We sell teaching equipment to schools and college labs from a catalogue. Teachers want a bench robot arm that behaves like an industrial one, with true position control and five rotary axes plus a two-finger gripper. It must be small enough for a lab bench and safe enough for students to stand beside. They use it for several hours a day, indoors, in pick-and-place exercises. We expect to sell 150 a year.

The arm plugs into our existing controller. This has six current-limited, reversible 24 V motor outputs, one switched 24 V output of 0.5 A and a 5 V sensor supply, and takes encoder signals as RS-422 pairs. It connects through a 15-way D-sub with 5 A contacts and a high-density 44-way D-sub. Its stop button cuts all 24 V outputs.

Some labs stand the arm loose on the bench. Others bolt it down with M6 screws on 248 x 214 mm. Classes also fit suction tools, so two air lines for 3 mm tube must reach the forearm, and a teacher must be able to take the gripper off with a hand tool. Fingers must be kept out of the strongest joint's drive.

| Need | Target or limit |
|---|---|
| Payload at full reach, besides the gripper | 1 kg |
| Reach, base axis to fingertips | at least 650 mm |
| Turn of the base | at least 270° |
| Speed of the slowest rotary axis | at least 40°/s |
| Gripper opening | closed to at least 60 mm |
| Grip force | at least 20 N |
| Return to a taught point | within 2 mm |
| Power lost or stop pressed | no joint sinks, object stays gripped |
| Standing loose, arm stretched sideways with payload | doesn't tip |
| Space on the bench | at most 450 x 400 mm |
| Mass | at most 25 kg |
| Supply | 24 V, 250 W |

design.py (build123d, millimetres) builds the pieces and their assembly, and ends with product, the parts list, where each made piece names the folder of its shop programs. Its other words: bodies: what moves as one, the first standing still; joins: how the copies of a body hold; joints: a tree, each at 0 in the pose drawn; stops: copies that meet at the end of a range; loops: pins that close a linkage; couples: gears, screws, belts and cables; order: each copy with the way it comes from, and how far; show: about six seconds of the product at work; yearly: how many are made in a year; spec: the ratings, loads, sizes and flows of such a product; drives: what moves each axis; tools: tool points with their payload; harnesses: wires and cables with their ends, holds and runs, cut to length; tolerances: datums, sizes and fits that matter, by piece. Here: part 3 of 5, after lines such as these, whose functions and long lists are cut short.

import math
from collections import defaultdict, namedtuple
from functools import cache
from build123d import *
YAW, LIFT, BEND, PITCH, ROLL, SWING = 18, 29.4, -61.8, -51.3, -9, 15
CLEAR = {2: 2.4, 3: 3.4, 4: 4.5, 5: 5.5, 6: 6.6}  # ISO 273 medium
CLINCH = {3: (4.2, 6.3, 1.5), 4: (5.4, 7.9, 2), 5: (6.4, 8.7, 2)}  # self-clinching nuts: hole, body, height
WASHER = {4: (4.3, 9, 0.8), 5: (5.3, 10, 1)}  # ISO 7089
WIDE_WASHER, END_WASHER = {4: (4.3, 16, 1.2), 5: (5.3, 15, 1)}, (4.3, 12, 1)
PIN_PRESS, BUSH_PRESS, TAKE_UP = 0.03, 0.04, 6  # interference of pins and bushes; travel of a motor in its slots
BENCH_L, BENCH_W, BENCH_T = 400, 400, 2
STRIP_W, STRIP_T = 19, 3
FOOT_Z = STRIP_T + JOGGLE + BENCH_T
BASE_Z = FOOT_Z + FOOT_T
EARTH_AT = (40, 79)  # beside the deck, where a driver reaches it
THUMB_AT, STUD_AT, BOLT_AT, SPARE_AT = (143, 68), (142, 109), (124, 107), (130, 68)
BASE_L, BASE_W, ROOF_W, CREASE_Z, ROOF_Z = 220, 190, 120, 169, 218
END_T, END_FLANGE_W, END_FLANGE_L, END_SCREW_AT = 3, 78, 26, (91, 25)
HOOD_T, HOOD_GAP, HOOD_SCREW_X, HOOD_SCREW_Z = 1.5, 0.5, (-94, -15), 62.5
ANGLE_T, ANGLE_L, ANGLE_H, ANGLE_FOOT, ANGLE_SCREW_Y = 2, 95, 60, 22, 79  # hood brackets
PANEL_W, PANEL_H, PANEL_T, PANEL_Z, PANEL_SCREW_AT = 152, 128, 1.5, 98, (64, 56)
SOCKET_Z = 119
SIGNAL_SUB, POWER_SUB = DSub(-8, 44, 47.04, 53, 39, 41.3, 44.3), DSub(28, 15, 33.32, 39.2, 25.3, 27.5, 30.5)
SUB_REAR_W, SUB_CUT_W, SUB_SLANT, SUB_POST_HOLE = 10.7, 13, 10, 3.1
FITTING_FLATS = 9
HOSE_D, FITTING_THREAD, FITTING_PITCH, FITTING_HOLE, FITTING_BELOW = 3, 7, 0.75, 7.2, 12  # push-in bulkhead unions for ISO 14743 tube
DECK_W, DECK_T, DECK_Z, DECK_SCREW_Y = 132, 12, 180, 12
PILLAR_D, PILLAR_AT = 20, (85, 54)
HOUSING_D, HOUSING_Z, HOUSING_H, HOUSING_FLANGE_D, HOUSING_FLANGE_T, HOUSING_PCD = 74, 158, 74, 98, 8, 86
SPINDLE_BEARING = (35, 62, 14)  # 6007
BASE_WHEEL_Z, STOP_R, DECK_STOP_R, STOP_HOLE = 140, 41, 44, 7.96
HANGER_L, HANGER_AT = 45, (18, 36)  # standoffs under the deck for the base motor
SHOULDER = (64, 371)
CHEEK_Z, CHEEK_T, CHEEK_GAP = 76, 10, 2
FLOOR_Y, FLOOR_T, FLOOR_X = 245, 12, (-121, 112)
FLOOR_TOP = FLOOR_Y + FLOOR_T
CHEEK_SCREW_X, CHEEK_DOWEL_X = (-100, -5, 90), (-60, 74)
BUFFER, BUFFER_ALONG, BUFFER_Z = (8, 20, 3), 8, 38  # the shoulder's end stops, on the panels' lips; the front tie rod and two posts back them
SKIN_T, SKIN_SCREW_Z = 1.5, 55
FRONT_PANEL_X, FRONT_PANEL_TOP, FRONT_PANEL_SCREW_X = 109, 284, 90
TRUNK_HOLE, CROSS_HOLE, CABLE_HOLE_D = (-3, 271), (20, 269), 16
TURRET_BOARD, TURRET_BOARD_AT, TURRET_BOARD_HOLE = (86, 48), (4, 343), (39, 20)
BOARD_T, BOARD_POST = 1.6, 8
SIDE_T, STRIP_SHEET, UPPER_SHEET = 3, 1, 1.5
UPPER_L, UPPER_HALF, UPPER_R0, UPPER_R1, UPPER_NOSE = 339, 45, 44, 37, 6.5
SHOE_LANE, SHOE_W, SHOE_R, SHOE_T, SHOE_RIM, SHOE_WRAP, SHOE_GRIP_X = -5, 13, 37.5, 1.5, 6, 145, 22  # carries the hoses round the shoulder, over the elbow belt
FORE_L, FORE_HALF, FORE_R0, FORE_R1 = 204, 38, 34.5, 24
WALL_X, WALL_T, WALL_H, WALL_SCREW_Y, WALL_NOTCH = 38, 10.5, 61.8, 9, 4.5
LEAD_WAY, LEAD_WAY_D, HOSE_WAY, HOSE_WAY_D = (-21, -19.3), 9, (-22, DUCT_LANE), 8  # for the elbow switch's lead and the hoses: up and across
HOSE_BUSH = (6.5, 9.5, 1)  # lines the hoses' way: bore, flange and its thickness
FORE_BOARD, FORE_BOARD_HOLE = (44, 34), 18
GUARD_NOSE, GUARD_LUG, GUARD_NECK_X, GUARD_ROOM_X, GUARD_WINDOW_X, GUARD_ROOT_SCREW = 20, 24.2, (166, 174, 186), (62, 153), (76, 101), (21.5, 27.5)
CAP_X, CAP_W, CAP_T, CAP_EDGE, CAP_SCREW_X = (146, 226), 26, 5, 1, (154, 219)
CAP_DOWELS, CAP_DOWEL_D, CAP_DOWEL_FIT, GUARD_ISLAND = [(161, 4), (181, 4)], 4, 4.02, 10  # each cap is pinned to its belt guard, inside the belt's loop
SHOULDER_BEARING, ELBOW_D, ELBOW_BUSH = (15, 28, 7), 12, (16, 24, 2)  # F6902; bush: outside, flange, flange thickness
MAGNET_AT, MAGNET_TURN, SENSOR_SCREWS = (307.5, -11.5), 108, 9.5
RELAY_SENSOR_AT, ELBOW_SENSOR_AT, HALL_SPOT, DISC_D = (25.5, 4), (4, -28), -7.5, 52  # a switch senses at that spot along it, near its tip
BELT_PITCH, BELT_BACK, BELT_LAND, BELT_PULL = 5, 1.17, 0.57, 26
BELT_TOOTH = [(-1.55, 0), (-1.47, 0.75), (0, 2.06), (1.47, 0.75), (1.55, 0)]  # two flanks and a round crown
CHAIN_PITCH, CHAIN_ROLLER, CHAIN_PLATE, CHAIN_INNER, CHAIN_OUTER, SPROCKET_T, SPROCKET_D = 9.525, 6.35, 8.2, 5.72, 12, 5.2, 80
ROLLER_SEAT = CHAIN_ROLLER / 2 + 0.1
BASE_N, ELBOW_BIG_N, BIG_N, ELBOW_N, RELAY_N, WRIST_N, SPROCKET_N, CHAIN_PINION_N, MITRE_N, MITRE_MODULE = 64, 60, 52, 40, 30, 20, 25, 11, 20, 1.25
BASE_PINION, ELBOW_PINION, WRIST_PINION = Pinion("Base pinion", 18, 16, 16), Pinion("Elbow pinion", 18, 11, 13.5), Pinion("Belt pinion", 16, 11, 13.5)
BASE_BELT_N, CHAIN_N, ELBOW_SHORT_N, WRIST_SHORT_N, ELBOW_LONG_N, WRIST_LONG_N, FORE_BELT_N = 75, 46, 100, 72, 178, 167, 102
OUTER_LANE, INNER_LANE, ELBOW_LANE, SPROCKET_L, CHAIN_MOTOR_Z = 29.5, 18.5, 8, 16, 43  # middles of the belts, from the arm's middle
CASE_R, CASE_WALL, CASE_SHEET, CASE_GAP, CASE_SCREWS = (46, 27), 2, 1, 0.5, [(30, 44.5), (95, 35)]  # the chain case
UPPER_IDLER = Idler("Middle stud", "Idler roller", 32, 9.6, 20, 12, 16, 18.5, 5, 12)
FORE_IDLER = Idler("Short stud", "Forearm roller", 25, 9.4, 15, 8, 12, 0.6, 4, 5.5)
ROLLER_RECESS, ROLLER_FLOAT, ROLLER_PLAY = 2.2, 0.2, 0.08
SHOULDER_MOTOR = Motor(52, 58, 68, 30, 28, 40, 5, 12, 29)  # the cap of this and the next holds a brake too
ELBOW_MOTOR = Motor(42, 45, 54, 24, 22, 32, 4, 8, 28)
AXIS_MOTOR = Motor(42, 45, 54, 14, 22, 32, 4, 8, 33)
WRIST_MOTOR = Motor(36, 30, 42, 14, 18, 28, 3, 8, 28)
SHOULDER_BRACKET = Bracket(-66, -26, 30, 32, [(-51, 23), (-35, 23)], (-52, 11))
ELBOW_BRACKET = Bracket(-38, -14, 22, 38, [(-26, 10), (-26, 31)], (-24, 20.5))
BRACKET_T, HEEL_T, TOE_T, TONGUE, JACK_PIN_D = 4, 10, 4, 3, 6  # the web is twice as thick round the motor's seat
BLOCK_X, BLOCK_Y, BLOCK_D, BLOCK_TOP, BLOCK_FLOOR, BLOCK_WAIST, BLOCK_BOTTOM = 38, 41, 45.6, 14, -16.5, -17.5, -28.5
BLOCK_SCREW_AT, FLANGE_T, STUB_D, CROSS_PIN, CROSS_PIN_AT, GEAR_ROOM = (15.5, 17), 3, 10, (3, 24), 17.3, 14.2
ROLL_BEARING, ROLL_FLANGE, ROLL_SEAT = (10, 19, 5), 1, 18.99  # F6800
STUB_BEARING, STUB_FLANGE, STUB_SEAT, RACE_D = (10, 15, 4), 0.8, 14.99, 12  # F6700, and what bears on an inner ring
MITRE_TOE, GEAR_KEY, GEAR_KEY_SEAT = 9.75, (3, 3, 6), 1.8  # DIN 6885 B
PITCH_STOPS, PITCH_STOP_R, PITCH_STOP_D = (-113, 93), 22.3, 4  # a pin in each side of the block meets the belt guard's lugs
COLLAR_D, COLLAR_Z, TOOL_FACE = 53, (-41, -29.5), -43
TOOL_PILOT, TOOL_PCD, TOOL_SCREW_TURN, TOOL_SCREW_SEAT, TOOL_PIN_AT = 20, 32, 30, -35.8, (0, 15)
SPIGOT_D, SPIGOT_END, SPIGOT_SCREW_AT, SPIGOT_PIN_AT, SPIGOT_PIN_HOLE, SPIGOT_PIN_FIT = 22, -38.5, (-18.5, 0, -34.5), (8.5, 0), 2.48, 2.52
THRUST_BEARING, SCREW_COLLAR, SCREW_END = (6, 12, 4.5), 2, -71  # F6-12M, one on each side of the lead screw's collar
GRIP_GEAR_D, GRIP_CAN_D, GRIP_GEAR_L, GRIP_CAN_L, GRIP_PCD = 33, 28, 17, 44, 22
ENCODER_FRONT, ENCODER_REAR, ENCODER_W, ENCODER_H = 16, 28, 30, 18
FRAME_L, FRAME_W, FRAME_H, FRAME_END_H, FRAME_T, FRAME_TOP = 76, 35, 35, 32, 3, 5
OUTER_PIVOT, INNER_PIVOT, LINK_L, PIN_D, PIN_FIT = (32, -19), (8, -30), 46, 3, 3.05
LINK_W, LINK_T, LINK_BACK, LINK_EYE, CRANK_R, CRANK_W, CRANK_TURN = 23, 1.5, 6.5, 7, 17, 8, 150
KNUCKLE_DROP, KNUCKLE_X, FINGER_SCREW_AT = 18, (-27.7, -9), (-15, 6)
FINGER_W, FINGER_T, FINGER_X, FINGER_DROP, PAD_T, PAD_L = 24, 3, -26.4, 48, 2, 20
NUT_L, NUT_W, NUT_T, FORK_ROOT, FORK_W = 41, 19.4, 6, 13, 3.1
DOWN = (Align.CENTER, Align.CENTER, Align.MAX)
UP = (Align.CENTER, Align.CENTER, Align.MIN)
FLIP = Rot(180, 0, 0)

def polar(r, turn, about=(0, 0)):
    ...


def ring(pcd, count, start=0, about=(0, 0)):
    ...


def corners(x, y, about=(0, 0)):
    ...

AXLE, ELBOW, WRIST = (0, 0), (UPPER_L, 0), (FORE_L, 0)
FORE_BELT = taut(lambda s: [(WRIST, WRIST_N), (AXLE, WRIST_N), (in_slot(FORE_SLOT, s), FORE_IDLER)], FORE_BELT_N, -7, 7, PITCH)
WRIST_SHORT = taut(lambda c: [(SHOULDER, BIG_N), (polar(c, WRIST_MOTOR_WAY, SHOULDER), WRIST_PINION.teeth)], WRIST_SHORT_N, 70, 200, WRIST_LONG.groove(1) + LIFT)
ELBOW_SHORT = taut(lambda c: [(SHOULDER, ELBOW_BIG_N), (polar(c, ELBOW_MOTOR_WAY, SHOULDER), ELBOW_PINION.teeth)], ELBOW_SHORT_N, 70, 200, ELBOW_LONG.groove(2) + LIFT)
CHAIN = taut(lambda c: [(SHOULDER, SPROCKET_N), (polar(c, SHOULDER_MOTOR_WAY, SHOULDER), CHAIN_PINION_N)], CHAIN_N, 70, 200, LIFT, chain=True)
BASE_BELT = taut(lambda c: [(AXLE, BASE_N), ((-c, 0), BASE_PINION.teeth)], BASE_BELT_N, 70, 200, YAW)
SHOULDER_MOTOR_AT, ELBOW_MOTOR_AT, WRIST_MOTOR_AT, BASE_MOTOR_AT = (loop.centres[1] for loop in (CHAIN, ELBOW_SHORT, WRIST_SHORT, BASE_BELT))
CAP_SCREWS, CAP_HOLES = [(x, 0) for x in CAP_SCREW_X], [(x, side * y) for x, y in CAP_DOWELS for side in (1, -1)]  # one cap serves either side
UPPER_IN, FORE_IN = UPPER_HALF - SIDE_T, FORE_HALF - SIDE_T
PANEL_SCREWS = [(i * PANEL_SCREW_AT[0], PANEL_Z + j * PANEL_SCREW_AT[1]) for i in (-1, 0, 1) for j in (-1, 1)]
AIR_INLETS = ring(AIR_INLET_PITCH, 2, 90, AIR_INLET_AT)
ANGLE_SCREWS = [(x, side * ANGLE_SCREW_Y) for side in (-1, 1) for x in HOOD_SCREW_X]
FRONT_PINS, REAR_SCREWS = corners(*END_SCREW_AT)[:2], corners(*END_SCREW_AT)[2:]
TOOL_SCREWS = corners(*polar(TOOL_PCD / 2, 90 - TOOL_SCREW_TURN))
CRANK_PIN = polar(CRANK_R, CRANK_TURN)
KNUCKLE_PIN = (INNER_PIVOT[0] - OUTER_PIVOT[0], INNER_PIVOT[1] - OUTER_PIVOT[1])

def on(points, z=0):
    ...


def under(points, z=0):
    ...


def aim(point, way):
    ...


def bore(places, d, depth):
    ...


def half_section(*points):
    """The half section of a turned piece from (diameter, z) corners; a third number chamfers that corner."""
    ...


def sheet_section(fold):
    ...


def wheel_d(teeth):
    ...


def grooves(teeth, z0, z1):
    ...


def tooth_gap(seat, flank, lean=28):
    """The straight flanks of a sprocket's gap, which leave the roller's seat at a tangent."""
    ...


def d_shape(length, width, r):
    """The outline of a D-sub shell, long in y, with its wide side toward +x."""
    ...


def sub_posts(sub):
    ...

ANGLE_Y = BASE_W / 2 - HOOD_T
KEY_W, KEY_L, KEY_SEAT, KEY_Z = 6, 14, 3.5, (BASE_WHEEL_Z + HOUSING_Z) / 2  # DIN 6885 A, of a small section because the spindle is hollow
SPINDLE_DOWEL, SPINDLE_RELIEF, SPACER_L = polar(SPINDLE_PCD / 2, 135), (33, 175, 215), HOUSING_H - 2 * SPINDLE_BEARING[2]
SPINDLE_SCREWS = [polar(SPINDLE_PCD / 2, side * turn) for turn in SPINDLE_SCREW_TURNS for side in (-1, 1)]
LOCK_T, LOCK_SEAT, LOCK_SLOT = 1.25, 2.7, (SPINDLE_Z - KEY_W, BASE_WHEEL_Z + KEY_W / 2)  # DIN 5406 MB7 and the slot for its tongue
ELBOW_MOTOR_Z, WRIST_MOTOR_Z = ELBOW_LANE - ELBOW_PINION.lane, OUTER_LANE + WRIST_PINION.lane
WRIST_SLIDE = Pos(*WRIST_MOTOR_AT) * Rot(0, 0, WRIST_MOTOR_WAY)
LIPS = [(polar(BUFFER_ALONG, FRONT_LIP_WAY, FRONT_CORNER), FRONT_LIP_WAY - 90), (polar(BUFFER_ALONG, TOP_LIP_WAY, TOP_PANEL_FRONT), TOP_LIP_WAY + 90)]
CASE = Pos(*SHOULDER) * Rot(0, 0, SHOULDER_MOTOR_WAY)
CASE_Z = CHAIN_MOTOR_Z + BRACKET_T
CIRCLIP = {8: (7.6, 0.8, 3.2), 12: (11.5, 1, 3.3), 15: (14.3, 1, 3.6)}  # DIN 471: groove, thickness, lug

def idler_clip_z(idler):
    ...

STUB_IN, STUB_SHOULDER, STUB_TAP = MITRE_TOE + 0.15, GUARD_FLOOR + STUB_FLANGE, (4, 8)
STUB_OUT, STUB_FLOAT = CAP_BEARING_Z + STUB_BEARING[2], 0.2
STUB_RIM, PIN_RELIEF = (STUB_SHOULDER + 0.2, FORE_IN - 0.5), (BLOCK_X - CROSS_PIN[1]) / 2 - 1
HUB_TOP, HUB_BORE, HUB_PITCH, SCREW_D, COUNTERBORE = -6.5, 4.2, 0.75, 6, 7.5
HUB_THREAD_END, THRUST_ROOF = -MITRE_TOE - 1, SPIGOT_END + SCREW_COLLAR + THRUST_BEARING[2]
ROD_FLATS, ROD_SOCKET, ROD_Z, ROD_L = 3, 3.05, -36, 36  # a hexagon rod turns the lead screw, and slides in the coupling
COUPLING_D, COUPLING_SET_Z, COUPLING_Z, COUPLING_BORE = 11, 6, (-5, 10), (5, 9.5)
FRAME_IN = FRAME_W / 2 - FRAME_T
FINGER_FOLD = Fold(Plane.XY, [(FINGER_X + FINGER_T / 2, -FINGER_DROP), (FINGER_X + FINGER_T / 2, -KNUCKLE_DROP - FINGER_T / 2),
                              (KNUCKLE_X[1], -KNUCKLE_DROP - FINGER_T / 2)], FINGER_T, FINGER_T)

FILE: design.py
def make_finger():
    with BuildPart() as finger:
        extrude(sheet_section(FINGER_FOLD), FINGER_W / 2, both=True)
        bore([aim((FINGER_SCREW_AT[0], -KNUCKLE_DROP, side * FINGER_SCREW_AT[1]), (0, 1, 0)) for side in (-1, 1)], CLEAR[3], FINGER_T)
    return finger.part


def make_finger_pad():
    with BuildPart() as pad:
        with BuildSketch():
            RectangleRounded(FINGER_W - 1, PAD_L, 1)
        extrude(amount=PAD_T)
    return pad.part

def make_gripper_nut():
    with BuildPart() as nut:
        with BuildSketch():
            Rectangle(NUT_L, NUT_T)
            with Locations((-NUT_L / 2, 0), (NUT_L / 2, 0)):
                Rectangle(NUT_L - 2 * FORK_ROOT, FORK_W, mode=Mode.SUBTRACT)
        extrude(amount=NUT_W / 2, both=True)
        bore([aim((0, NUT_T / 2, 0), (0, 1, 0))], SCREW_D, NUT_T)
    return nut.part


# The junction boards

def bare_board(size, holes):
    with BuildPart() as board:
        Box(*size, BOARD_T, align=UP)
        bore(on(holes, BOARD_T), 3.2, BOARD_T)
    return board.part


def make_turret_board():
    return bare_board(TURRET_BOARD, corners(*TURRET_BOARD_HOLE))


def make_forearm_board():
    return bare_board(FORE_BOARD, ring(2 * FORE_BOARD_HOLE, 2))


# Standard parts and bought units

SCREW_STANDARD = {"Pan": "ISO7045", "Button": "ISO7380", "Cap": "ISO4762", "Flat": "ISO10642", "Set": "ISO4026", "Tapping": "TAPPING"}
SCREW_HEAD = {"Pan": {2: (4, 1.6), 2.9: (5.5, 2.4), 3: (5.6, 2.4), 4: (8, 3.1), 5: (9.5, 3.7)}, "Button": {3: (5.7, 1.65), 4: (7.6, 2.2), 5: (9.5, 2.75), 6: (10.5, 3.3)},
              "Cap": {3: (5.5, 3), 4: (7, 4), 5: (8.5, 5), 6: (10, 6)}, "Flat": {4: (8.96, 0)}, "Set": {3: (3, 0), 4: (4, 0), 5: (5, 0)}}
SOCKET_KEY = {"Button": {3: 2, 4: 2.5, 5: 3, 6: 4}, "Cap": {3: 2.5, 4: 3, 5: 4, 6: 5}, "Flat": {4: 2.5}, "Set": {3: 1.5, 4: 2, 5: 2.5}}


def make_screw(kind, d, length):
    across, high = SCREW_HEAD[kind][d]
    head = {"Pan": [(d, 0), (across, 0), (across, 0.45 * high), (0.86 * across, 0.8 * high), (0.6 * across, high)],
            "Button": [(d, 0), (across, 0), (across, 0.15 * high), (0.8 * across, 0.65 * high), (0.46 * across, high)],
            "Cap": [(d, 0), (across, 0), (across, high, 0.3)], "Flat": [(d, (d - across) / 2), (across, 0)], "Set": [(d, 0)]}[kind]
    with BuildPart() as screw:
        revolve(half_section((0, -length), (d, -length, 0.1 * d), *head, (0, high)), Axis.Z)
        with BuildSketch(Plane.XY.offset(high)):
            if kind == "Pan":
                Rectangle(d, d / 4)
                Rectangle(d / 4, d)
            else:
                RegularPolygon(SOCKET_KEY[kind][d] / 2, 6, major_radius=False)
        extrude(amount=-0.35 * d, mode=Mode.SUBTRACT)
    return screw.part


def make_dowel(d, length):
    with BuildPart() as dowel:
        revolve(half_section((0, 0), (d, 0, d / 10), (d, length, d / 10), (0, length)), Axis.Z)
    return dowel.part


def make_sleeve(inside, outside, length):
    with BuildPart() as sleeve:
        revolve(half_section((inside, 0), (outside, 0), (outside, length), (inside, length)), Axis.Z)
    return sleeve.part


def make_spring_pin(d, length):
    with BuildPart() as pin:
        revolve(half_section((0.6 * d, 0), (d + BUSH_PRESS, 0, 0.3), (d + BUSH_PRESS, length, 0.3), (0.6 * d, length)), Axis.Z)
        Box(d, d / 10, length, align=(Align.MIN, Align.CENTER, Align.MIN), mode=Mode.SUBTRACT)
    return pin.part


BUSH_PLAY = 0.04


def make_bush(shaft, outside, length):
    return make_sleeve(shaft + BUSH_PLAY, outside + BUSH_PRESS, length)


def make_flanged_bush(shaft, length):
    outside, flange = shaft + 2 + BUSH_PRESS, shaft + 8
    with BuildPart() as bush:
        revolve(half_section((shaft + BUSH_PLAY, 1 - length), (outside, 1 - length, 0.3), (outside, 0), (flange, 0), (flange, 1), (shaft + BUSH_PLAY, 1, 0.3)), Axis.Z)
    return bush.part


def make_hose_bush():
    (hole, flange, t), outside = HOSE_BUSH, HOSE_WAY_D + BUSH_PRESS
    with BuildPart() as bush:
        revolve(half_section((hole, t, 0.8), (flange, t), (flange, 0), (outside, 0), (outside, -WALL_T), (hole, -WALL_T, 0.3)), Axis.Z)
    return bush.part


def make_elbow_bush():
    d, flange, t = ELBOW_BUSH
    with BuildPart() as bush:  # its inner end is the forearm's thrust face
        revolve(half_section((ELBOW_D + BUSH_PLAY, FORE_HALF + 0.2), (d + BUSH_PRESS, FORE_HALF + 0.2, 0.3), (d + BUSH_PRESS, UPPER_HALF), (flange, UPPER_HALF),
                             (flange, UPPER_HALF + t, 0.3), (ELBOW_D + BUSH_PLAY, UPPER_HALF + t)), Axis.Z)
    return bush.part


def race_d(bearing):
    return bearing[0] + 0.32 * (bearing[1] - bearing[0])


def make_inner_ring(bearing):
    return make_sleeve(bearing[0], race_d(bearing), bearing[2])


def make_outer_ring(bearing, flange=0):
    d, outside, width = bearing
    shield, rim = race_d(bearing) + 0.2, outside - 0.3 * (outside - d)
    top = [(outside, width - flange), (outside + 1 + flange, width - flange), (outside + 1 + flange, width)] if flange else [(outside, width)]
    with BuildPart() as outer:
        revolve(half_section((shield, 0.3), (rim, 0.3), (rim, 0), (outside, 0), *top, (rim, width), (rim, width - 0.3), (shield, width - 0.3)), Axis.Z)
    return outer.part


def make_circlip(d):
    groove, t, lug = CIRCLIP[d]
    with BuildPart() as clip:
        with BuildSketch():
            Circle(groove / 2 + 0.55 * lug)
            with PolarLocations(groove / 2 + lug / 2, 2, -24, 96):
                Circle(lug / 2 + 0.2)
                Circle(lug / 5, mode=Mode.SUBTRACT)
            Circle(groove / 2, mode=Mode.SUBTRACT)
            Rectangle(d, d / 5, align=(Align.MIN, Align.CENTER), mode=Mode.SUBTRACT)
        extrude(amount=t)
    return clip.part


def make_standoff(size, length, stud, flats):
    with BuildPart() as post:
        with BuildSketch():
            RegularPolygon(flats / 2, 6, major_radius=False)
        extrude(amount=length)
        Cylinder(size / 2, stud, align=DOWN)
        bore(on([AXLE], length), size, min(length - 0.5, 10))
    return post.part


def make_nut(size, flats, height):
    with BuildPart() as nut:
        with BuildSketch():
            RegularPolygon(flats / 2, 6, major_radius=False)
            Circle(size / 2, mode=Mode.SUBTRACT)
        extrude(amount=height)
    return nut.part


def make_spindle_nut():
    with BuildPart() as nut:
        revolve(half_section((35, 0), (52, 0, 0.5), (52, 5), (44, 8), (35, 8)), Axis.Z)
        with PolarLocations(26, 4):
            Box(4, 5, 16, mode=Mode.SUBTRACT)
    return nut.part


def make_lock_washer():
    with BuildPart() as washer:
        with BuildSketch():
            Circle(22)
            with PolarLocations(24, 12, 30, 330):
                Rectangle(9, 4.8)
            with Locations((23, 0)):
                Rectangle(5, 4.8)
            Circle(17.55, mode=Mode.SUBTRACT)
            with Locations((-17, 0)):
                Rectangle(4, KEY_W - 0.1)
        extrude(amount=LOCK_T)
        with Locations((25.5 - LOCK_T / 2, 0)):  # one tab is bent into a slot of the nut
            Box(LOCK_T, 4.8, 6, align=DOWN)
    return washer.part


def make_gear_key():
    with BuildPart() as key:
        Box(*GEAR_KEY, align=(Align.MIN, Align.CENTER, Align.MIN))
    return key.part


def make_thrust_washer(turning):
    d, outside, height = THRUST_BEARING  # the turning washer is drawn with the caged balls
    return make_sleeve(d, outside - 0.2, 2 * height / 3) if turning else make_sleeve(d + 0.2, outside, height / 3)


def make_spindle_key():
    with BuildPart() as key:
        with BuildSketch():
            SlotOverall(KEY_L, KEY_W)
        extrude(amount=KEY_W)
    return key.part


def make_clinch_nut(size):
    shank, body, height = CLINCH[size]
    with BuildPart() as nut:
        revolve(half_section((size, -0.9), (shank, -0.9), (shank, 0), (body, 0), (body, height), (size, height)), Axis.Z)
    return nut.part


MOTOR_HOLE = 8


def motor_ways(motor):
    return 6 if motor is WRIST_MOTOR else 8


def motor_socket(motor):
    """The mouth of a gearmotor's socket, which faces +y."""
    return 0, motor.d / 2 - 4, -motor.gear - motor.can - 7


def make_gearmotor(motor):
    can, cap = -motor.gear - motor.can, -motor.gear - motor.can - motor.encoder
    with BuildPart() as unit:
        revolve(half_section((0, cap), (motor.d - 10, cap, 1), (motor.d - 10, can), (motor.d - 1, can, 1), (motor.d - 1, -motor.gear), (motor.d, -motor.gear),
                             (motor.d, 0, 0.5), (motor.boss, 0), (motor.boss, 2.5), (0, 2.5)), Axis.Z)
        with Locations(motor_socket(motor)):
            Box(2.5 * motor_ways(motor) + 4, 9, 7.5, align=(Align.CENTER, Align.MAX, Align.CENTER))
            Box(2.5 * motor_ways(motor) + 2.5, 5.5, 6, align=(Align.CENTER, Align.MAX, Align.CENTER), mode=Mode.SUBTRACT)
        bore(on(ring(motor.pcd, 4, 45)), motor.screw, MOTOR_HOLE)
        bore(on([AXLE], 2.5), motor.shaft + 0.1, MOTOR_HOLE + 2.5)
    return unit.part


def make_motor_shaft(motor):
    with BuildPart() as shaft:
        revolve(half_section((0, -MOTOR_HOLE), (motor.shaft, -MOTOR_HOLE), (motor.shaft, motor.out, 0.5), (0, motor.out)), Axis.Z)
        with Locations((motor.shaft / 2, 0, motor.out - 10)):
            Box(*((3, 4) if motor is SHOULDER_MOTOR else (2.4, 3)), 18)  # its key
    return shaft.part


CHAIN_SET_Z, PINION_HUB, PINION_KEY_TOP = 25, 18, 5.2


def pinion_set_z(pinion):
    return pinion.lane + pinion.width / 2 + 5


def make_belt_pinion(size):
    d, low, high = wheel_d(size.teeth), size.lane - size.width / 2, size.lane + size.width / 2
    flange, end = round(d) + 4, pinion_set_z(size) + 3.5
    with BuildPart() as pinion:  # the key drives it; the set screw bears on the key, and only keeps it from sliding
        revolve(half_section((8, low - 1.5), (flange, low - 1.5), (flange, low), (d, low), (d, high), (flange, high), (flange, high + 1.5),
                             (PINION_HUB, high + 1.5), (PINION_HUB, end), (8, end)), Axis.Z)
        grooves(size.teeth, low, high)
        Box(PINION_KEY_TOP + 0.2, 3, end, align=(Align.MIN, Align.CENTER, Align.MIN), mode=Mode.SUBTRACT)
        bore([aim((PINION_HUB / 2, 0, pinion_set_z(size)), (1, 0, 0))], 4, PINION_HUB / 2 - PINION_KEY_TOP + 0.5)
    return pinion.part


def make_chain_pinion():
    high, end = UPPER_HALF + SPROCKET_L - CHAIN_MOTOR_Z, SHOULDER_MOTOR.out
    with BuildPart() as pinion:
        revolve(half_section((12, high - SPROCKET_T), (37, high - SPROCKET_T), (37, high), (23, high), (23, end), (12, end)), Axis.Z)
        with BuildSketch(Plane.XY.offset(high)):
            with PolarLocations(CHAIN.radii[1], CHAIN_PINION_N):
                Circle(ROLLER_SEAT)
                Polygon(*tooth_gap(ROLLER_SEAT, 5, 32), align=None)
        extrude(amount=-SPROCKET_T, mode=Mode.SUBTRACT)
        Box(7.8, 4, end, align=(Align.MIN, Align.CENTER, Align.MIN), mode=Mode.SUBTRACT)
        bore([aim((12, 0, CHAIN_SET_Z), (1, 0, 0))], 3, 6)
    return pinion.part


def make_belt(loop, width):
    teeth = [[loop.point(loop.first + k + along / BELT_PITCH, -BELT_LAND - depth) for along, depth in BELT_TOOTH] for k in range(round(loop.length))]
    inside = []
    for (a, b, crown, c, d), following in zip(teeth, teeth[1:] + teeth[:1]):
        inside += [Edge.make_line(a, b), Edge.make_three_point_arc(b, crown, c), Edge.make_line(c, d), Edge.make_line(d, following[0])]
    with BuildPart() as belt:
        extrude(Pos(0, 0, -width / 2) * Face(loop.wire(BELT_BACK), [Wire(inside)]), width, dir=(0, 0, 1), clean=False)
    return belt.part


def make_chain():
    with BuildPart() as chain:  # the link plates of each side are drawn as one band
        band = Face(CHAIN.wire(CHAIN_PLATE / 2), [CHAIN.wire(-CHAIN_PLATE / 2)])
        for side in (-1, 1):
            extrude(Pos(0, 0, side * CHAIN_INNER / 2) * band, (CHAIN_OUTER - CHAIN_INNER) / 2 - 0.5, dir=(0, 0, side))
        with Locations(*[CHAIN.point(CHAIN.first + k) for k in range(CHAIN_N)]):
            Cylinder(CHAIN_ROLLER / 2, CHAIN_OUTER)
    return chain.part


def make_mitre_gear():
    """The cones meet at the origin."""
    r, toe, back = MITRE_N / 2, 0.72, BLOCK_FLOOR + 0.5
    flank = [(-1.3, 0.92), (-0.5, 0.86), (0, 0.73), (0.5, 0.54), (1, 0.3)]  # height over the pitch cone and half thickness, in modules
    heel = [Vector(r + h * math.sqrt(0.5), side * w, h * math.sqrt(0.5) - r) * MITRE_MODULE for side in (-1, 1) for h, w in flank[::-side]]
    with BuildPart() as gear:
        revolve(half_section((STUB_D, -MITRE_TOE), (16.5, -MITRE_TOE), (23, -13.5), (20, -15), (20, back), (RACE_D, back), (RACE_D, BLOCK_FLOOR), (STUB_D, BLOCK_FLOOR)), Axis.Z)
        with PolarLocations(0, MITRE_N):
            add(Solid.make_loft([Wire.make_polygon(heel), Wire.make_polygon([p * toe for p in heel])], ruled=True))
        Box(STUB_D / 2 + 1.4, GEAR_KEY[0], -BLOCK_FLOOR, align=(Align.MIN, Align.CENTER, Align.MAX), mode=Mode.SUBTRACT)
    return gear.part


ENCODER_Z = GRIP_GEAR_L + GRIP_CAN_L
PIGTAIL_MOUTH = (-30, 0, 39)


def make_gripper_motor():
    with BuildPart() as motor:
        revolve(half_section((0, -2), (12, -2), (12, 0), (GRIP_GEAR_D, 0), (GRIP_GEAR_D, GRIP_GEAR_L, 0.8), (GRIP_CAN_D, GRIP_GEAR_L), (GRIP_CAN_D, ENCODER_Z - 9),
                             (GRIP_CAN_D - 1, ENCODER_Z - 9), (GRIP_CAN_D - 1, ENCODER_Z), (0, ENCODER_Z)), Axis.Z)
        bore(under(ring(GRIP_PCD, 2)), 3, 6)
        bore(under([AXLE], -2), 5.1, 8)
    return motor.part


def make_gripper_motor_shaft():
    with BuildPart() as shaft:
        revolve(half_section((0, -16), (5, -16, 0.3), (5, 6), (0, 6)), Axis.Z)
        with Locations((2.5, 0, -11)):
            Box(1, 5, 10, mode=Mode.SUBTRACT)
    return shaft.part


def make_gripper_encoder():
    x, _, z = PIGTAIL_MOUTH
    with BuildPart() as encoder:
        with BuildSketch(Plane.XY.offset(ENCODER_Z)) as cap:
            with Locations(((ENCODER_REAR - ENCODER_FRONT) / 2, 0)):
                Rectangle(ENCODER_FRONT + ENCODER_REAR, ENCODER_W)
            fillet(cap.vertices().group_by(Axis.X)[0], 10)
            fillet(cap.vertices().group_by(Axis.X)[-1], 4)
        extrude(amount=ENCODER_H)
        chamfer(encoder.edges().group_by(Axis.Z)[-1], 1)
        with BuildSketch(Plane.XZ):  # sleeved tail with the flat cable's socket
            Polygon((-14.5, ENCODER_Z + 5), (-17, ENCODER_Z + 5), (-20, z + 7), (x + 5, z + 2), (x, z + 2), (x, z - 2), (x + 7, z - 2), (-16, z + 5), align=None)
        extrude(amount=5.5, both=True)
    return encoder.part


def make_encoder_plug():
    top = ENCODER_Z + ENCODER_H
    with BuildPart() as plug:  # on the encoder's rear end; its leads arch over the cap to the tail
        with Locations((ENCODER_REAR + 1, 0, ENCODER_Z + 1)):
            Box(2, ENCODER_W - 4, ENCODER_H, align=UP)
        for y, rise in ((-12, 4), (-10.5, 6), (11, 6.5)):
            with BuildLine() as arch:
                ThreePointArc((ENCODER_REAR + 1, y, top + 0.2), (6, y, top + rise), (7 - ENCODER_FRONT, y, top + 0.4))
            with BuildSketch(Plane(arch.line @ 0, z_dir=arch.line % 0)):
                Circle(0.45)
            sweep()
    return plug.part


BARREL_L = 50


def make_proximity_switch():
    with BuildPart() as switch:
        revolve(half_section((0, 0), (8, 0, 0.5), (8, BARREL_L - 4), (5, BARREL_L - 4), (5, BARREL_L), (0, BARREL_L)), Axis.Z)
    return switch.part


HALL_SIZE = (18, 7, 7)


def make_hall_switch():
    with BuildPart() as switch:
        Box(*HALL_SIZE, align=UP)
        bore(on(ring(SENSOR_SCREWS, 2), HALL_SIZE[2]), 2.2, HALL_SIZE[2])
        bore(on([(HALL_SPOT, 0)], HALL_SIZE[2]), 1.2, 0.2)  # marks the sensing spot
    return switch.part


SUB_FLANGE_T, SUB_POST, HOOD_L, HOOD_EAR, SUB_REAR_L, SUB_CUPS = 0.8, 5, 46, 8, 4.5, 8


def make_socket(sub):
    with BuildPart() as socket:
        with BuildSketch():
            RectangleRounded(12.5, sub.flange, 1.5)
        extrude(amount=SUB_FLANGE_T)
        extrude(d_shape(sub.rear, SUB_REAR_W, 2.5), SUB_REAR_L, dir=(0, 0, -1))
        with BuildSketch(Plane.XY.offset(-SUB_CUPS)):
            RectangleRounded(8, sub.shell - 0.5, 2.5)
        extrude(amount=SUB_CUPS + SUB_FLANGE_T + SUB_POST)
        bore(on(ring(sub.screws, 2, 90), SUB_FLANGE_T), 3.1, SUB_FLANGE_T)
    return socket.part


def make_plug(sub):
    ear, body, neck = sub.flange / 2 + 0.5, sub.screws / 2 - 3, 8.5
    half = [(ear, 0), (ear, HOOD_EAR), (body, HOOD_EAR), (body, 33), (neck, 33 + 0.3 * (body - neck)), (neck, HOOD_L)]
    with BuildPart() as plug:
        with BuildSketch(Plane.YZ) as side:
            Polygon(*half, *[(-y, z) for y, z in half[::-1]], align=None)
            shoulders, hollows = side.vertices().group_by(Axis.Y)[2:4]
            fillet(shoulders, 0.45 * (body - neck))
            fillet(hollows, 0.8 * (body - neck))
        extrude(amount=7.5, both=True)
        chamfer(plug.edges().filter_by(lambda e: abs(e.center().X) > 7.4), 0.8)
        with BuildSketch():
            RectangleRounded(9.4, sub.shell + 1, 3.2)
            RectangleRounded(8.2, sub.shell - 0.3, 2.5, mode=Mode.SUBTRACT)
        extrude(amount=0.3 - SUB_POST)
        with BuildSketch(Plane.YZ):  # the seam between the hood's halves
            add(side.sketch_local)
            offset(side.sketch_local, -0.4, kind=Kind.INTERSECTION, mode=Mode.SUBTRACT)
            Rectangle(2 * sub.flange, 2, mode=Mode.SUBTRACT)
        extrude(amount=0.2, both=True, mode=Mode.SUBTRACT)
        with BuildSketch(Plane.YZ):  # the screws that close the hood
            with Locations((body - 4, 29), (0, 29), (4 - body, 29)):
                Circle(2)
        extrude(amount=8.2, both=True)
        bore(on(ring(sub.screws, 2, 90), HOOD_EAR), 3.2, HOOD_EAR)
    return plug.part


def make_air_fitting():
    low = 2 - FITTING_BELOW
    with BuildPart() as fitting:
        revolve(half_section((4.4, low), (FITTING_THREAD, low), (FITTING_THREAD, 0), (7.5, 0), (7.5, 13, 0.5), (4.4, 13)), Axis.Z)
        with BuildSketch():
            RegularPolygon(FITTING_FLATS / 2, 6, major_radius=False)
            Circle(2.2, mode=Mode.SUBTRACT)
        extrude(amount=6)
    return fitting.part


def make_air_fitting_collar():
    low, lining = -FITTING_BELOW, 4.45
    with BuildPart() as collar:  # both release collars, their grips and the seals are drawn as one sleeve
        revolve(half_section((HOSE_D, low), (5.8, low), (5.8, low + 1.2), (lining, low + 1.2), (lining, 15), (7, 15), (7, 17, 0.3), (HOSE_D, 17),
                             (HOSE_D, 6), (2, 6), (2, -1), (HOSE_D, -1)), Axis.Z)
    return collar.part


CLIP_SLIT = 1.1


def make_ribbon_clip():
    with BuildPart() as clip:
        Box(6, 10, 2 * CLIP_SLIT, align=UP)
        with Locations((0, 0, CLIP_SLIT)):
            Box(6, 7.4, 0.3, mode=Mode.SUBTRACT)
    return clip.part


def make_tie_mount():
    with BuildPart() as mount:
        Box(13, 13, 1.2, align=UP)
        Box(7, 6, 4, align=UP)
        with Locations((0, 0, 2)):
            Box(4, 6, 1.6, mode=Mode.SUBTRACT)
    return mount.part



WORLD = Location()
TURRET = Rot(0, 0, 180 + YAW)
SIDE = TURRET * Rot(90, 0, 0)
UPPER = SIDE * Pos(*SHOULDER) * Rot(0, 0, LIFT)
FORE = UPPER * Pos(*ELBOW) * Rot(0, 0, BEND)
PITCHED = FORE * Pos(*WRIST) * Rot(0, 0, PITCH)
HEAD = PITCHED * Location(Plane(origin=(0, 0, 0), x_dir=(0, -1, 0), z_dir=(-1, 0, 0)))
HAND = HEAD * Rot(0, 0, ROLL)
JAWS = {"far": HAND * Pos(0, 0, TOOL_FACE) * Rot(0, 0, 90) * Rot(90, 0, 0), "near": HAND * Pos(0, 0, TOOL_FACE) * Rot(0, 0, -90) * Rot(90, 0, 0)}
PANEL = Location(Plane.YZ.offset(BASE_L / 2))
NEAR, FAR = -1, 1


def spot(frame, x=0, y=0, z=0):
    return [round(v, 3) for v in (frame * Pos(x, y, z)).position]


def way(frame, x=0, y=0, z=0):
    return [round(v, 6) for v in ((frame * Pos(x, y, z)).position - frame.position).normalized()]


def facing(frame, points, side, z):
    """Places on the near or far side of a link, z from its middle, that look outward."""
    return [frame * place for place in (on if side == FAR else under)(points, side * z)]


TO_FAR, TO_NEAR, UPWARD, DOWNWARD = way(SIDE, z=1), way(SIDE, z=-1), [0, 0, 1], [0, 0, -1]
OUTWARD = {NEAR: TO_NEAR, FAR: TO_FAR}

# Every copy, in the order of assembly.
# Set screws, the roll hub's nut, and the screws of motors, brackets, hubs, idlers and fingers go in with medium thread-locker, which no join names
# Lead screw, thrust bearings, crank pins and mitre gears get lithium grease with MoS2; the chain comes oiled.

PLACES, BODIES, JOINS, ORDER = defaultdict(list), defaultdict(list), [], []
TRAVEL = {"Hood": 260, "Spindle": 130, "Spindle spacer": 100, "Bearing housing": 50, "Proximity switch": 60, "Dowel 3x35": 40, "Dowel 3x32": 40,
          "Dowel 8x32": 40, "Arm hub": 50, "Shoulder shaft": 70, "Wrist motor belt": 130, "Upper arm belt": 130, "Elbow motor belt": 130, "Elbow belt": 130,
          "Mitre gear": 40, "Top panel": 180, "Gripper frame": 40, "Gripper nut": 40, "Lead screw": 50, "Spring pin": 40, "Idler roller": 70, "Elbow roller": 70,
          "Elbow duct": 70, "Circlip 12": 50}


def copy_of(piece, body, place):
    PLACES[piece].append(place)
    BODIES[body].append(f"{piece}-{len(PLACES[piece])}")
    return BODIES[body][-1]


def put(steps, piece, body, places, source=None, travel=None, **joins):
    """Copies come in from source, or along their own +z; press= or glue= names what holds them."""
    for place in places if isinstance(places, list) else [places]:
        name, direction = copy_of(piece, body, place), source or way(place, z=1)
        if steps and steps[-1].get("from") == direction and steps[-1]["put"][0].startswith(piece + "-"):
            steps[-1]["put"].append(name)
        else:
            steps.append({"put": [name], "from": direction, "travel": travel or TRAVEL.get(piece, 30)} if steps else {"put": [name]})
        JOINS.extend([name, other, how] for how, other in joins.items())
    return name


def put_unit(steps, parts, source):
    names = [copy_of(piece, body, place) for piece, body, place in parts]
    steps.append({"put": names, **way_in(source, 60)})
    return names


def way_in(source, travel):
    """One direction, or several moves from the place outward."""
    return {"path": source} if isinstance(source[0], list) else {"from": source, "travel": travel}


def moves(*legs):
    return [[round(length * v, 4) for v in direction] for length, direction in legs]


def put_group(steps, name, group, source):
    steps += [{"group": name, "steps": group}, {"put": ["@" + name], **way_in(source, 200)}]


def screws(steps, kind, size, length, body, places):
    return put(steps, f"{kind} screw M{size}x{length}", body, places, travel=length + 6)


def washered(steps, size, length, body, places):
    put(steps, f"Washer M{size}", body, places, travel=10)
    screws(steps, "Cap", size, length, body, [place * Pos(0, 0, WASHER[size][2]) for place in places])


def put_clinched(steps, piece, place, nuts, source=UPWARD):
    group = []
    sheet = put(group, piece, "base", place)
    put(group, "Clinch nut M4", "base", nuts, press=sheet)
    put_group(steps, sheet.lower().replace("-", " "), group, source)


def put_bearing(steps, name, fixed, turning, place, source, seat):
    outer, _ = put_unit(steps, [(name + " outer ring", fixed, place), (name + " inner ring", turning, place)], source)
    JOINS.append([outer, seat, "press"])


def put_gearmotor(steps, name, motor, body, drive, place, shaft, plate_t):
    put_unit(steps, [(name, body, place), (name + " shaft", drive + " pinion", shaft)], way(place, z=-1))
    screws(steps, "Button", motor.screw, 2 * plate_t + 2, body, [place * p for p in on(ring(motor.pcd, 4, 45), plate_t)])


def put_pinion(steps, drive, pinion, shaft):
    put(steps, pinion.piece, drive + " pinion", shaft)
    screws(steps, "Set", 4, 4, drive + " pinion", shaft * aim((PINION_KEY_TOP + 4, 0, pinion_set_z(pinion)), (1, 0, 0)))


IDLERS = []


def put_roller(steps, piece, link, place, source=None):
    IDLERS.append((f"idler {len(IDLERS) + 1}", link, spot(place, z=3)))
    put(steps, piece, IDLERS[-1][0], place, source)


def clamp_idler(steps, link, outside, size):
    put(steps, f"Adjuster washer M{size}", link, outside)
    screws(steps, "Pan", size, 12 if size == UPPER_IDLER.screw else 8, link, outside * Pos(0, 0, WIDE_WASHER[size][2]))


def put_idler(steps, link, frame, centre, side, inside, idler):
    stud = facing(frame, [centre], side, inside)[0] * FLIP
    put(steps, idler.stud, link, stud)
    clamp_idler(steps, link, stud * FLIP * Pos(0, 0, SIDE_T), idler.screw)
    put_roller(steps, idler.roller, link, stud * Pos(0, 0, idler.body + ROLLER_FLOAT))
    put(steps, f"Circlip {idler.journal}", link, stud * Pos(0, 0, idler_clip_z(idler) + 0.05))


def put_hall_switch(steps, at, side):
    place = facing(FORE, [at], side, FORE_IN)[0] * FLIP
    put(steps, "Hall switch", "forearm", place)
    screws(steps, "Pan", 2, 10, "forearm", [place * p for p in on(ring(SENSOR_SCREWS, 2), HALL_SIZE[2])])


def put_air_fittings(steps, body, places, sheet):
    for place in places:
        JOINS.append([*put_unit(steps, [("Air fitting", body, place), ("Air fitting collar", body, place)], way(place, z=1)), "press"])
        put(steps, "Fitting nut", body, place * Pos(0, 0, -sheet) * FLIP)


MOTOR_PLATE_Z = DECK_Z - HANGER_L - 3
BASE_MOTOR = Pos(*BASE_MOTOR_AT, MOTOR_PLATE_Z) * Rot(0, 0, -90)
BASE_SENSOR = Pos(-STOP_R, 0, BASE_WHEEL_Z - 2) * FLIP
BASE_TIES = [Pos(x, y, BASE_Z) for x, y in ((50, 10), (-12, 10), (40, -22), (40, 42), (-8, 62))]  # two for the base's own wires, one for each trunk, one for the hoses
INLETS = [PANEL * p for p in on(AIR_INLETS, PANEL_T)]
END_SCREWS = [aim((x, y, DECK_Z + DECK_T / 2), (x, 0, 0)) for x, y in corners(BASE_L / 2, DECK_SCREW_Y)]


def build_base():
    put(ORDER, "Bench plate", "base", WORLD)
    put(ORDER, "Clinch nut M5", "base", under(corners(*THUMB_AT), FOOT_Z - BENCH_T), press="Bench plate-1")
    put(ORDER, "Bench strip", "base", on(ring(BENCH_L - STRIP_W - 1, 2)), DOWNWARD, glue="Bench plate-1")
    foot = []
    put(foot, "Foot plate", "base", Pos(0, 0, FOOT_Z))
    put(foot, "Locating stud", "base", on(corners(*STUD_AT), BASE_Z), press="Foot plate-1")
    put(foot, "Pillar", "base", on(corners(*PILLAR_AT), BASE_Z))
    screws(foot, "Button", 6, 16, "base", under(corners(*PILLAR_AT), FOOT_Z))
    for side in (-1, 1):
        put_clinched(foot, "Hood bracket", Pos(sum(HOOD_SCREW_X) / 2, side * ANGLE_Y, BASE_Z) * Rot(0, 0, 90 - 90 * side),
                     [aim((x, side * (ANGLE_Y - ANGLE_T), HOOD_SCREW_Z), (0, -side, 0)) for x in HOOD_SCREW_X])
    screws(foot, "Button", 3, 5, "base", on(ANGLE_SCREWS, BASE_Z + ANGLE_T))
    put(foot, "Dowel 3x6", "base", on(FRONT_PINS, FOOT_Z), press="Foot plate-1")
    put(foot, "Tie mount", "base", BASE_TIES, glue="Foot plate-1")
    put_group(ORDER, "foot", foot, UPWARD)

    deck, lower, upper = [], Pos(0, 0, HOUSING_Z), Pos(0, 0, HOUSING_Z + HOUSING_H - SPINDLE_BEARING[2])
    put(deck, "Deck", "base", Pos(0, 0, DECK_Z))
    put(deck, "Dowel 8x32", "base", under([(DECK_STOP_R, 0)], DECK_Z + DECK_T), press="Deck-1")  # the two dowels meet 170 degrees each way
    put(deck, "Bearing housing", "base", lower)
    screws(deck, "Cap", 5, 20, "base", on(ring(HOUSING_PCD, 4, 45), DECK_Z + DECK_T + HOUSING_FLANGE_T))
    put_bearing(deck, "Spindle bearing", "base", "turret", upper, UPWARD, "Bearing housing-1")
    put(deck, "Spindle", "turret", TURRET)
    put(deck, "Spindle spacer", "turret", lower * Pos(0, 0, SPINDLE_BEARING[2]), DOWNWARD)
    put_bearing(deck, "Spindle bearing", "base", "turret", lower, DOWNWARD, "Bearing housing-1")
    put(deck, "Spindle key", "turret", TURRET * Pos(SPINDLE_BEARING[0] / 2 - KEY_SEAT, 0, KEY_Z) * Rot(0, 90, 0))
    wheel = []  # its stop pin is pressed in on the bench, so that no force passes through the spindle's bearings
    put(wheel, "Base wheel", "turret", TURRET * Pos(0, 0, BASE_WHEEL_Z))
    put(wheel, "Dowel 8x32", "turret", TURRET * Pos(STOP_R, 0, BASE_WHEEL_Z - 1), press="Base wheel-1")
    put_group(deck, "base wheel", wheel, DOWNWARD)
    put(deck, "Lock washer", "turret", TURRET * Pos(0, 0, BASE_WHEEL_Z - LOCK_T), DOWNWARD)
    put(deck, "Spindle nut", "turret", TURRET * Pos(0, 0, BASE_WHEEL_Z - LOCK_T - 8), DOWNWARD)
    put(deck, "Base belt", "base", Pos(0, 0, MOTOR_PLATE_Z + BASE_PINION.lane), DOWNWARD)
    put(deck, "Motor standoff", "base", under(corners(*HANGER_AT, BASE_MOTOR_AT), DECK_Z))
    drive, shaft = [], Pos(*BASE_MOTOR_AT, MOTOR_PLATE_Z) * Rot(0, 0, BASE_BELT.groove(1))
    put(drive, "Base motor plate", "base", Pos(0, 0, MOTOR_PLATE_Z))
    put_gearmotor(drive, "Axis motor", AXIS_MOTOR, "base", "base", BASE_MOTOR, shaft, 3)
    put_pinion(drive, "base", BASE_PINION, shaft)
    put(drive, "Proximity switch", "base", BASE_SENSOR)
    put(drive, "Sensor nut", "base", under([(-STOP_R, 0)], MOTOR_PLATE_Z))
    put_group(deck, "base drive", drive, DOWNWARD)
    screws(deck, "Pan", 4, 10, "base", under(corners(*HANGER_AT, BASE_MOTOR_AT), MOTOR_PLATE_Z))
    put_group(ORDER, "deck", deck, UPWARD)
    screws(ORDER, "Cap", 6, 25, "base", on(corners(*PILLAR_AT), DECK_Z + DECK_T))
    put_clinched(ORDER, "Rear plate", WORLD, [aim((BASE_L / 2 - END_T, y, z), (-1, 0, 0)) for y, z in PANEL_SCREWS], way(PANEL, z=1))
    screws(ORDER, "Button", 3, 6, "base", on(REAR_SCREWS, BASE_Z + END_T))
    screws(ORDER, "Pan", 4, 12, "base", END_SCREWS[2:])
    put(ORDER, "Thumb screw", "base", on(corners(*THUMB_AT), BASE_Z))

    panel = []
    put(panel, "Connector panel", "base", PANEL)
    for name, sub in (("Signal socket", SIGNAL_SUB), ("Power socket", POWER_SUB)):
        put(panel, name, "base", PANEL * Pos(sub.y, SOCKET_Z, PANEL_T))
        put(panel, "Jack post", "base", [PANEL * p for p in on(sub_posts(sub), PANEL_T + SUB_FLANGE_T)])
        put(panel, "Nut M3", "base", [PANEL * p for p in under(sub_posts(sub))])
    put_air_fittings(panel, "base", INLETS, PANEL_T)
    put_group(ORDER, "panel", panel, way(PANEL, z=1))
    screws(ORDER, "Pan", 3, 5, "base", Pos(*EARTH_AT, BASE_Z))  # the earth ring lies under its head, on a spot masked from the coat
    screws(ORDER, "Button", 4, 6, "base", [PANEL * p for p in on(PANEL_SCREWS, PANEL_T)])


TURN_ROUND = Rot(0, 180, 0)
Drive = namedtuple("Drive", "piece bracket_piece motor bracket pinion loop face side socket_turn")

DRIVES = {"shoulder": Drive("Shoulder motor", "Shoulder bracket", SHOULDER_MOTOR, SHOULDER_BRACKET, None, CHAIN, CHAIN_MOTOR_Z, 1, 90),
          "elbow": Drive("Elbow motor", "Elbow bracket", ELBOW_MOTOR, ELBOW_BRACKET, ELBOW_PINION, ELBOW_SHORT, ELBOW_MOTOR_Z, 1, -90),
          "pitch": Drive("Pitch motor", "Wrist bracket", WRIST_MOTOR, None, WRIST_PINION, WRIST_SHORT, -WRIST_MOTOR_Z, 1, 90),
          "roll": Drive("Roll motor", "Wrist bracket", WRIST_MOTOR, None, WRIST_PINION, WRIST_SHORT, WRIST_MOTOR_Z, -1, 180)}
TURRET_TIES = [TURRET * Pos(x, y, FLOOR_TOP) * Rot(0, 0, 90) for x, y in ((TRUNK_HOLE[0], 50), (CROSS_HOLE[0], -45), (CROSS_HOLE[0], 45))]
HOSE_TIE = TURRET * Pos(32, -SHOE_LANE, FLOOR_TOP)


def motor_face(drive):
    """The face of a turret motor."""
    at = Pos(*drive.loop.centres[1]) if drive.bracket else WRIST_SLIDE
    return SIDE * at * Pos(0, 0, drive.face) * (WORLD if drive.side > 0 else TURN_ROUND)


def motor_place(drive):
    return motor_face(drive) * Rot(0, 0, drive.socket_turn)


def bracket_place(drive):
    return motor_face(drive) * Pos(0, FLOOR_TOP - drive.loop.centres[1][1] if drive.bracket else 0)


def build_drive(name):
    drive, group = DRIVES[name], []
    shaft = SIDE * Pos(*drive.loop.centres[1], drive.face) * Rot(0, 0, drive.loop.groove(1)) * (WORLD if drive.side > 0 else FLIP)
    put(group, drive.bracket_piece, "turret", bracket_place(drive))
    if drive.pinion:
        put_gearmotor(group, drive.piece, drive.motor, "turret", name, motor_place(drive), shaft, BRACKET_T)
        put_pinion(group, name, drive.pinion, shaft)
    else:
        put(group, "Chain case back", "turret", SIDE * CASE * Pos(0, 0, CASE_Z))
        put_gearmotor(group, drive.piece, drive.motor, "turret", name, motor_place(drive), shaft, BRACKET_T + CASE_SHEET)
        put(group, "Chain pinion", "shoulder pinion", shaft)
        screws(group, "Set", 3, 4, "shoulder pinion", shaft * aim((11.5, 0, CHAIN_SET_Z), (1, 0, 0)))
    return group


def put_floor_drive(name, source):
    bracket, foot = DRIVES[name].bracket, bracket_place(DRIVES[name])
    along, across = bracket.jack
    put_group(ORDER, name + " drive", build_drive(name), source)
    put(ORDER, "Dowel 6x20", "turret", foot * aim((along, 1 - FLOOR_T, across), (0, 1, 0)), press="Turret floor-1")
    screws(ORDER, "Set", 5, 12, "turret", foot * aim((along - JACK_PIN_D / 2 - 12, HEEL_T / 2, across), (-1, 0, 0)))
    washered(ORDER, 5, 20, "turret", [foot * aim((x, HEEL_T, z), (0, 1, 0)) for x, z in bracket.slots])


def put_panel(piece, lip):
    group, (middle, out) = [], lip
    panel = put(group, piece, "turret", SIDE)
    put(group, "Stop buffer", "turret", [SIDE * Pos(*polar(SKIN_T / 2, out, middle), side * BUFFER_Z) * Rot(0, 0, out) * Rot(0, 90, 0) for side in (NEAR, FAR)], glue=panel)
    put_group(ORDER, piece.lower(), group, UPWARD)


def build_turret_floor():
    put(ORDER, "Dowel 5x16", "turret", TURRET * Pos(*SPINDLE_DOWEL, FLOOR_Y - 9), press="Spindle-1")
    floor = []
    put(floor, "Turret floor", "turret", TURRET * Pos(0, 0, FLOOR_Y))
    for side in (FAR, NEAR):
        put(floor, "Dowel 5x16", "turret", facing(SIDE, [(x, FLOOR_Y + FLOOR_T / 2) for x in CHEEK_DOWEL_X], side, CHEEK_Z - 9), press="Turret floor-1")
    put(floor, "Tie mount", "turret", TURRET_TIES + [HOSE_TIE], glue="Turret floor-1")
    put_group(ORDER, "floor", floor, UPWARD)
    screws(ORDER, "Cap", 6, 16, "turret", [TURRET * p for p in on(SPINDLE_SCREWS, FLOOR_TOP - 6.5)])
    put_floor_drive("shoulder", UPWARD)
    put_panel("Front panel", LIPS[0])
    screws(ORDER, "Pan", 4, 10, "turret", [TURRET * Pos(FRONT_PANEL_SCREW_X, side * SKIN_SCREW_Z, FLOOR_TOP + SKIN_T) for side in (-1, 1)])


GRIP_MOTOR = HEAD * Pos(0, 0, BLOCK_TOP + FLANGE_T)
KNUCKLE_AT = polar(LINK_L, SWING - 90, OUTER_PIVOT)
CRANK_AT = polar(CRANK_R, CRANK_TURN + SWING, OUTER_PIVOT)
PAD_FACE = KNUCKLE_AT[0] + FINGER_X - PAD_T
ROLL_SHAFT = PITCHED * Rot(0, 0, 180)
GEAR_KEY_AT = Pos(STUB_D / 2 - GEAR_KEY_SEAT, 0, MITRE_TOE + 0.25)
STUB_BODY = {FAR: "roll shaft", NEAR: "wrist"}


def build_guard(side, piece):
    steps = []
    guard = put(steps, piece, "forearm", FORE)
    put(steps, "Dowel 4x12", "forearm", facing(FORE, CAP_DOWELS, side, STUB_OUT - 12), press=guard)
    return steps


def put_wrist_cap(steps, side):
    group = []
    cap = put(group, "Wrist cap", "forearm", facing(FORE, [AXLE], side, FORE_HALF))
    put_bearing(group, "Stub bearing", "forearm", STUB_BODY[side], facing(FORE, [WRIST], side, STUB_OUT)[0] * FLIP, OUTWARD[-side], cap)
    put_group(steps, cap.lower().replace("-", " "), group, OUTWARD[side])
    screws(steps, "Pan", 3, 8, "forearm", facing(FORE, CAP_SCREWS, side, FORE_HALF + CAP_T))


def build_wrist():
    """The wrist between the two belt guards, on the cross wall."""
    wrist, up, down = [], way(HEAD, z=1), way(HEAD, z=-1)
    block = put(wrist, "Wrist block", "wrist", HEAD)
    put(wrist, "Dowel 4x12", "wrist", [HEAD * aim((0, side * (BLOCK_Y / 2 - 8), -PITCH_STOP_R), (0, side, 0)) for side in (FAR, NEAR)], press=block)
    put_bearing(wrist, "Stub bearing", "wrist", "roll shaft", PITCHED * Pos(0, 0, BLOCK_Y / 2) * FLIP, moves((8, TO_NEAR), (40, up)), block)
    put_bearing(wrist, "Roll bearing", "wrist", "hand", HEAD * Pos(0, 0, BLOCK_FLOOR - ROLL_BEARING[2]), up, block)
    put(wrist, "Bearing spacer", "hand", HEAD * Pos(0, 0, BLOCK_BOTTOM + ROLL_BEARING[2]), down)
    put_bearing(wrist, "Roll bearing", "wrist", "hand", HEAD * Pos(0, 0, BLOCK_BOTTOM + ROLL_BEARING[2]) * FLIP, down, block)
    hub = []
    put(hub, "Dowel 2.5x8", "hand", HAND * Pos(*SPIGOT_PIN_AT, SPIGOT_END - 3), down, press=put(hub, "Roll hub", "hand", HAND))
    put_group(wrist, "roll hub", hub, down)
    put(wrist, "Mitre gear", "hand", HAND)
    put(wrist, "Gear key", "hand", HAND * FLIP * GEAR_KEY_AT, up)
    put(wrist, "Hub nut", "hand", HAND * Pos(0, 0, -MITRE_TOE))
    put(wrist, "Mitre gear", "roll shaft", ROLL_SHAFT * FLIP, up)
    guard = build_guard(FAR, "Far belt guard")
    put_bearing(guard, "Stub bearing", "forearm", "roll shaft", PITCHED * Pos(0, 0, STUB_SHOULDER - STUB_BEARING[2]), TO_FAR, "Far belt guard-1")
    put(guard, "Roll pulley", "roll shaft", ROLL_SHAFT)
    put(guard, "Stub shim", "roll shaft", PITCHED * Pos(0, 0, BLOCK_Y / 2), TO_NEAR)
    put_group(wrist, "far belt guard", guard, TO_FAR)
    wrist.append({"put": [copy_of("Gear key", "roll shaft", ROLL_SHAFT * GEAR_KEY_AT)], "path": moves((8, TO_NEAR), (30, up))})
    wrist.append({"put": [copy_of("End washer", "roll shaft", ROLL_SHAFT * Pos(0, 0, MITRE_TOE) * FLIP)], "path": moves((3, TO_NEAR), (30, up))})
    put(wrist, "Button screw M4x8", "roll shaft", ROLL_SHAFT * Pos(0, 0, MITRE_TOE - END_WASHER[2]) * FLIP, travel=45)  # through the pitch pulley's seat
    put_group(wrist, "near belt guard", build_guard(NEAR, "Near belt guard"), TO_NEAR)
    put(wrist, "Pitch washer", "wrist", facing(PITCHED, [AXLE], NEAR, STUB_RIM[0] - STUB_FLANGE))
    put(wrist, "Wrist pulley", "wrist", facing(ROLL_SHAFT, [AXLE], NEAR, 0), press=block)
    put(wrist, "Spring pin", "wrist", HEAD * aim((-CROSS_PIN[1] / 2, -CROSS_PIN_AT, 0), (1, 0, 0)), press=block)
    motor = []
    put(motor, "Motor flange", "wrist", HEAD * Pos(0, 0, BLOCK_TOP))
    put_unit(motor, [(piece, "grip screw" if "shaft" in piece else "wrist", GRIP_MOTOR) for piece in ("Gripper motor", "Gripper encoder", "Encoder plug", "Gripper motor shaft")], up)
    screws(motor, "Button", 3, 8, "wrist", [HEAD * p for p in under(ring(GRIP_PCD, 2), BLOCK_TOP)])
    put(motor, "Coupling", "grip screw", HEAD, down)
    screws(motor, "Set", 3, 4, "grip screw", HEAD * aim((6, 0, COUPLING_SET_Z), (1, 0, 0)))
    put_group(wrist, "gripper drive", motor, up)
    for x, y in corners(*BLOCK_SCREW_AT):  # set in from the side, under the encoder
        wrist.append({"put": [copy_of("Button screw M3x8", "wrist", GRIP_MOTOR * Pos(x, y))], "path": moves((50, up), (40, way(HEAD, y=y)))})
    put_group(wrist, "cross wall", build_cross_wall(), way(FORE, x=-1))
    screws(wrist, "Cap", 3, 20, "forearm", [FORE * aim((WALL_X, y, z), (-1, 0, 0)) for y, z in corners(*GUARD_ROOT_SCREW)])
    return wrist


def build_gripper():
    """It is built and tried on the bench, and goes on the finished arm with one screw."""
    hand, up, down = [], way(HEAD, z=1), way(HEAD, z=-1)
    frame = put(hand, "Gripper frame", "hand", JAWS["far"])
    put(hand, "Dowel 3x8", "hand", HAND * Pos(*TOOL_PIN_AT, TOOL_FACE - FRAME_TOP), press=frame)
    put(hand, "Gripper nut", "nut", JAWS["far"] * Pos(0, CRANK_AT[1]), down)
    for name, jaw in JAWS.items():
        link, finger, out = [], [], way(jaw, x=1)
        outer, knuckle = jaw * Pos(*OUTER_PIVOT) * Rot(0, 0, SWING), jaw * Pos(*KNUCKLE_AT)
        seats = [knuckle * aim((FINGER_SCREW_AT[0], -KNUCKLE_DROP, side * FINGER_SCREW_AT[1]), (0, 1, 0)) for side in (-1, 1)]
        put(hand, "Inner link", name + " inner link", jaw * Pos(*INNER_PIVOT) * Rot(0, 0, SWING), down)
        put(link, "Dowel 3x24", name + " outer link", outer * Pos(*CRANK_PIN, -12), press=put(link, "Outer link", name + " outer link", outer))
        put_group(hand, name + " link", link, out)
        put(hand, "Link spacer", "hand", [p for side in (NEAR, FAR) for p in facing(jaw, [OUTER_PIVOT], side, LINK_W / 2 + 0.25)], out)
        put(hand, "Dowel 3x35", "hand", [jaw * p for p in on([OUTER_PIVOT, INNER_PIVOT], -FRAME_W / 2)], press=frame)
        held = put(finger, "Knuckle", name + " finger", knuckle)
        put(finger, "Clinch nut M3", name + " finger", [seat * Pos(0, 0, LINK_T) for seat in seats], press=held)
        put_group(hand, name + " knuckle", finger, down)
        put(hand, "Link spacer", name + " finger", [p for side in (NEAR, FAR) for p in facing(knuckle, [AXLE], side, LINK_W / 2 + 0.25)], out)
        put(hand, "Dowel 3x32", name + " finger", [knuckle * p for p in on([AXLE, KNUCKLE_PIN], -FRAME_IN - LINK_T)], press=held)
        tip = put(hand, "Finger", name + " finger", knuckle, down)
        screws(hand, "Pan", 3, 6, name + " finger", [seat * Pos(0, 0, -FINGER_T) * FLIP for seat in seats])
        put(hand, "Finger pad", name + " finger", knuckle * Pos(FINGER_X, PAD_L / 2 - FINGER_DROP) * Rot(0, -90, 0), travel=10, glue=tip)
    put(hand, "Wrist collar", "hand", HAND)
    screws(hand, "Cap", 4, 12, "hand", [HAND * p for p in on(TOOL_SCREWS, TOOL_SCREW_SEAT)])
    for seat in (HAND * Pos(0, 0, TOOL_FACE), HAND * Pos(0, 0, THRUST_ROOF) * FLIP):
        put_unit(hand, [("Thrust bearing seat washer", "hand", seat), ("Thrust bearing shaft washer", "grip screw", seat * Pos(0, 0, THRUST_BEARING[2] / 3))], up)
        if "Lead screw" not in PLACES:
            screw = []
            put(screw, "Drive rod", "grip screw", HEAD * Pos(0, 0, ROD_Z), glue=put(screw, "Lead screw", "grip screw", HEAD))
            put_group(hand, "lead screw", screw, up)
    return hand


def build_forearm_side(side):
    steps = []
    put(steps, "Forearm side", "forearm", FORE * Pos(0, 0, FORE_IN if side == FAR else -FORE_HALF))
    for at in [RELAY_SENSOR_AT] + [ELBOW_SENSOR_AT] * (side == NEAR):
        put_hall_switch(steps, at, side)
    put_idler(steps, "forearm", FORE, FORE_BELT.centres[2], side, FORE_IN, FORE_IDLER)
    return steps


FORE_BOARD_PLACE = FORE * Pos(WALL_X + WALL_T + BOARD_POST, 0) * Rot(0, 90, 0)
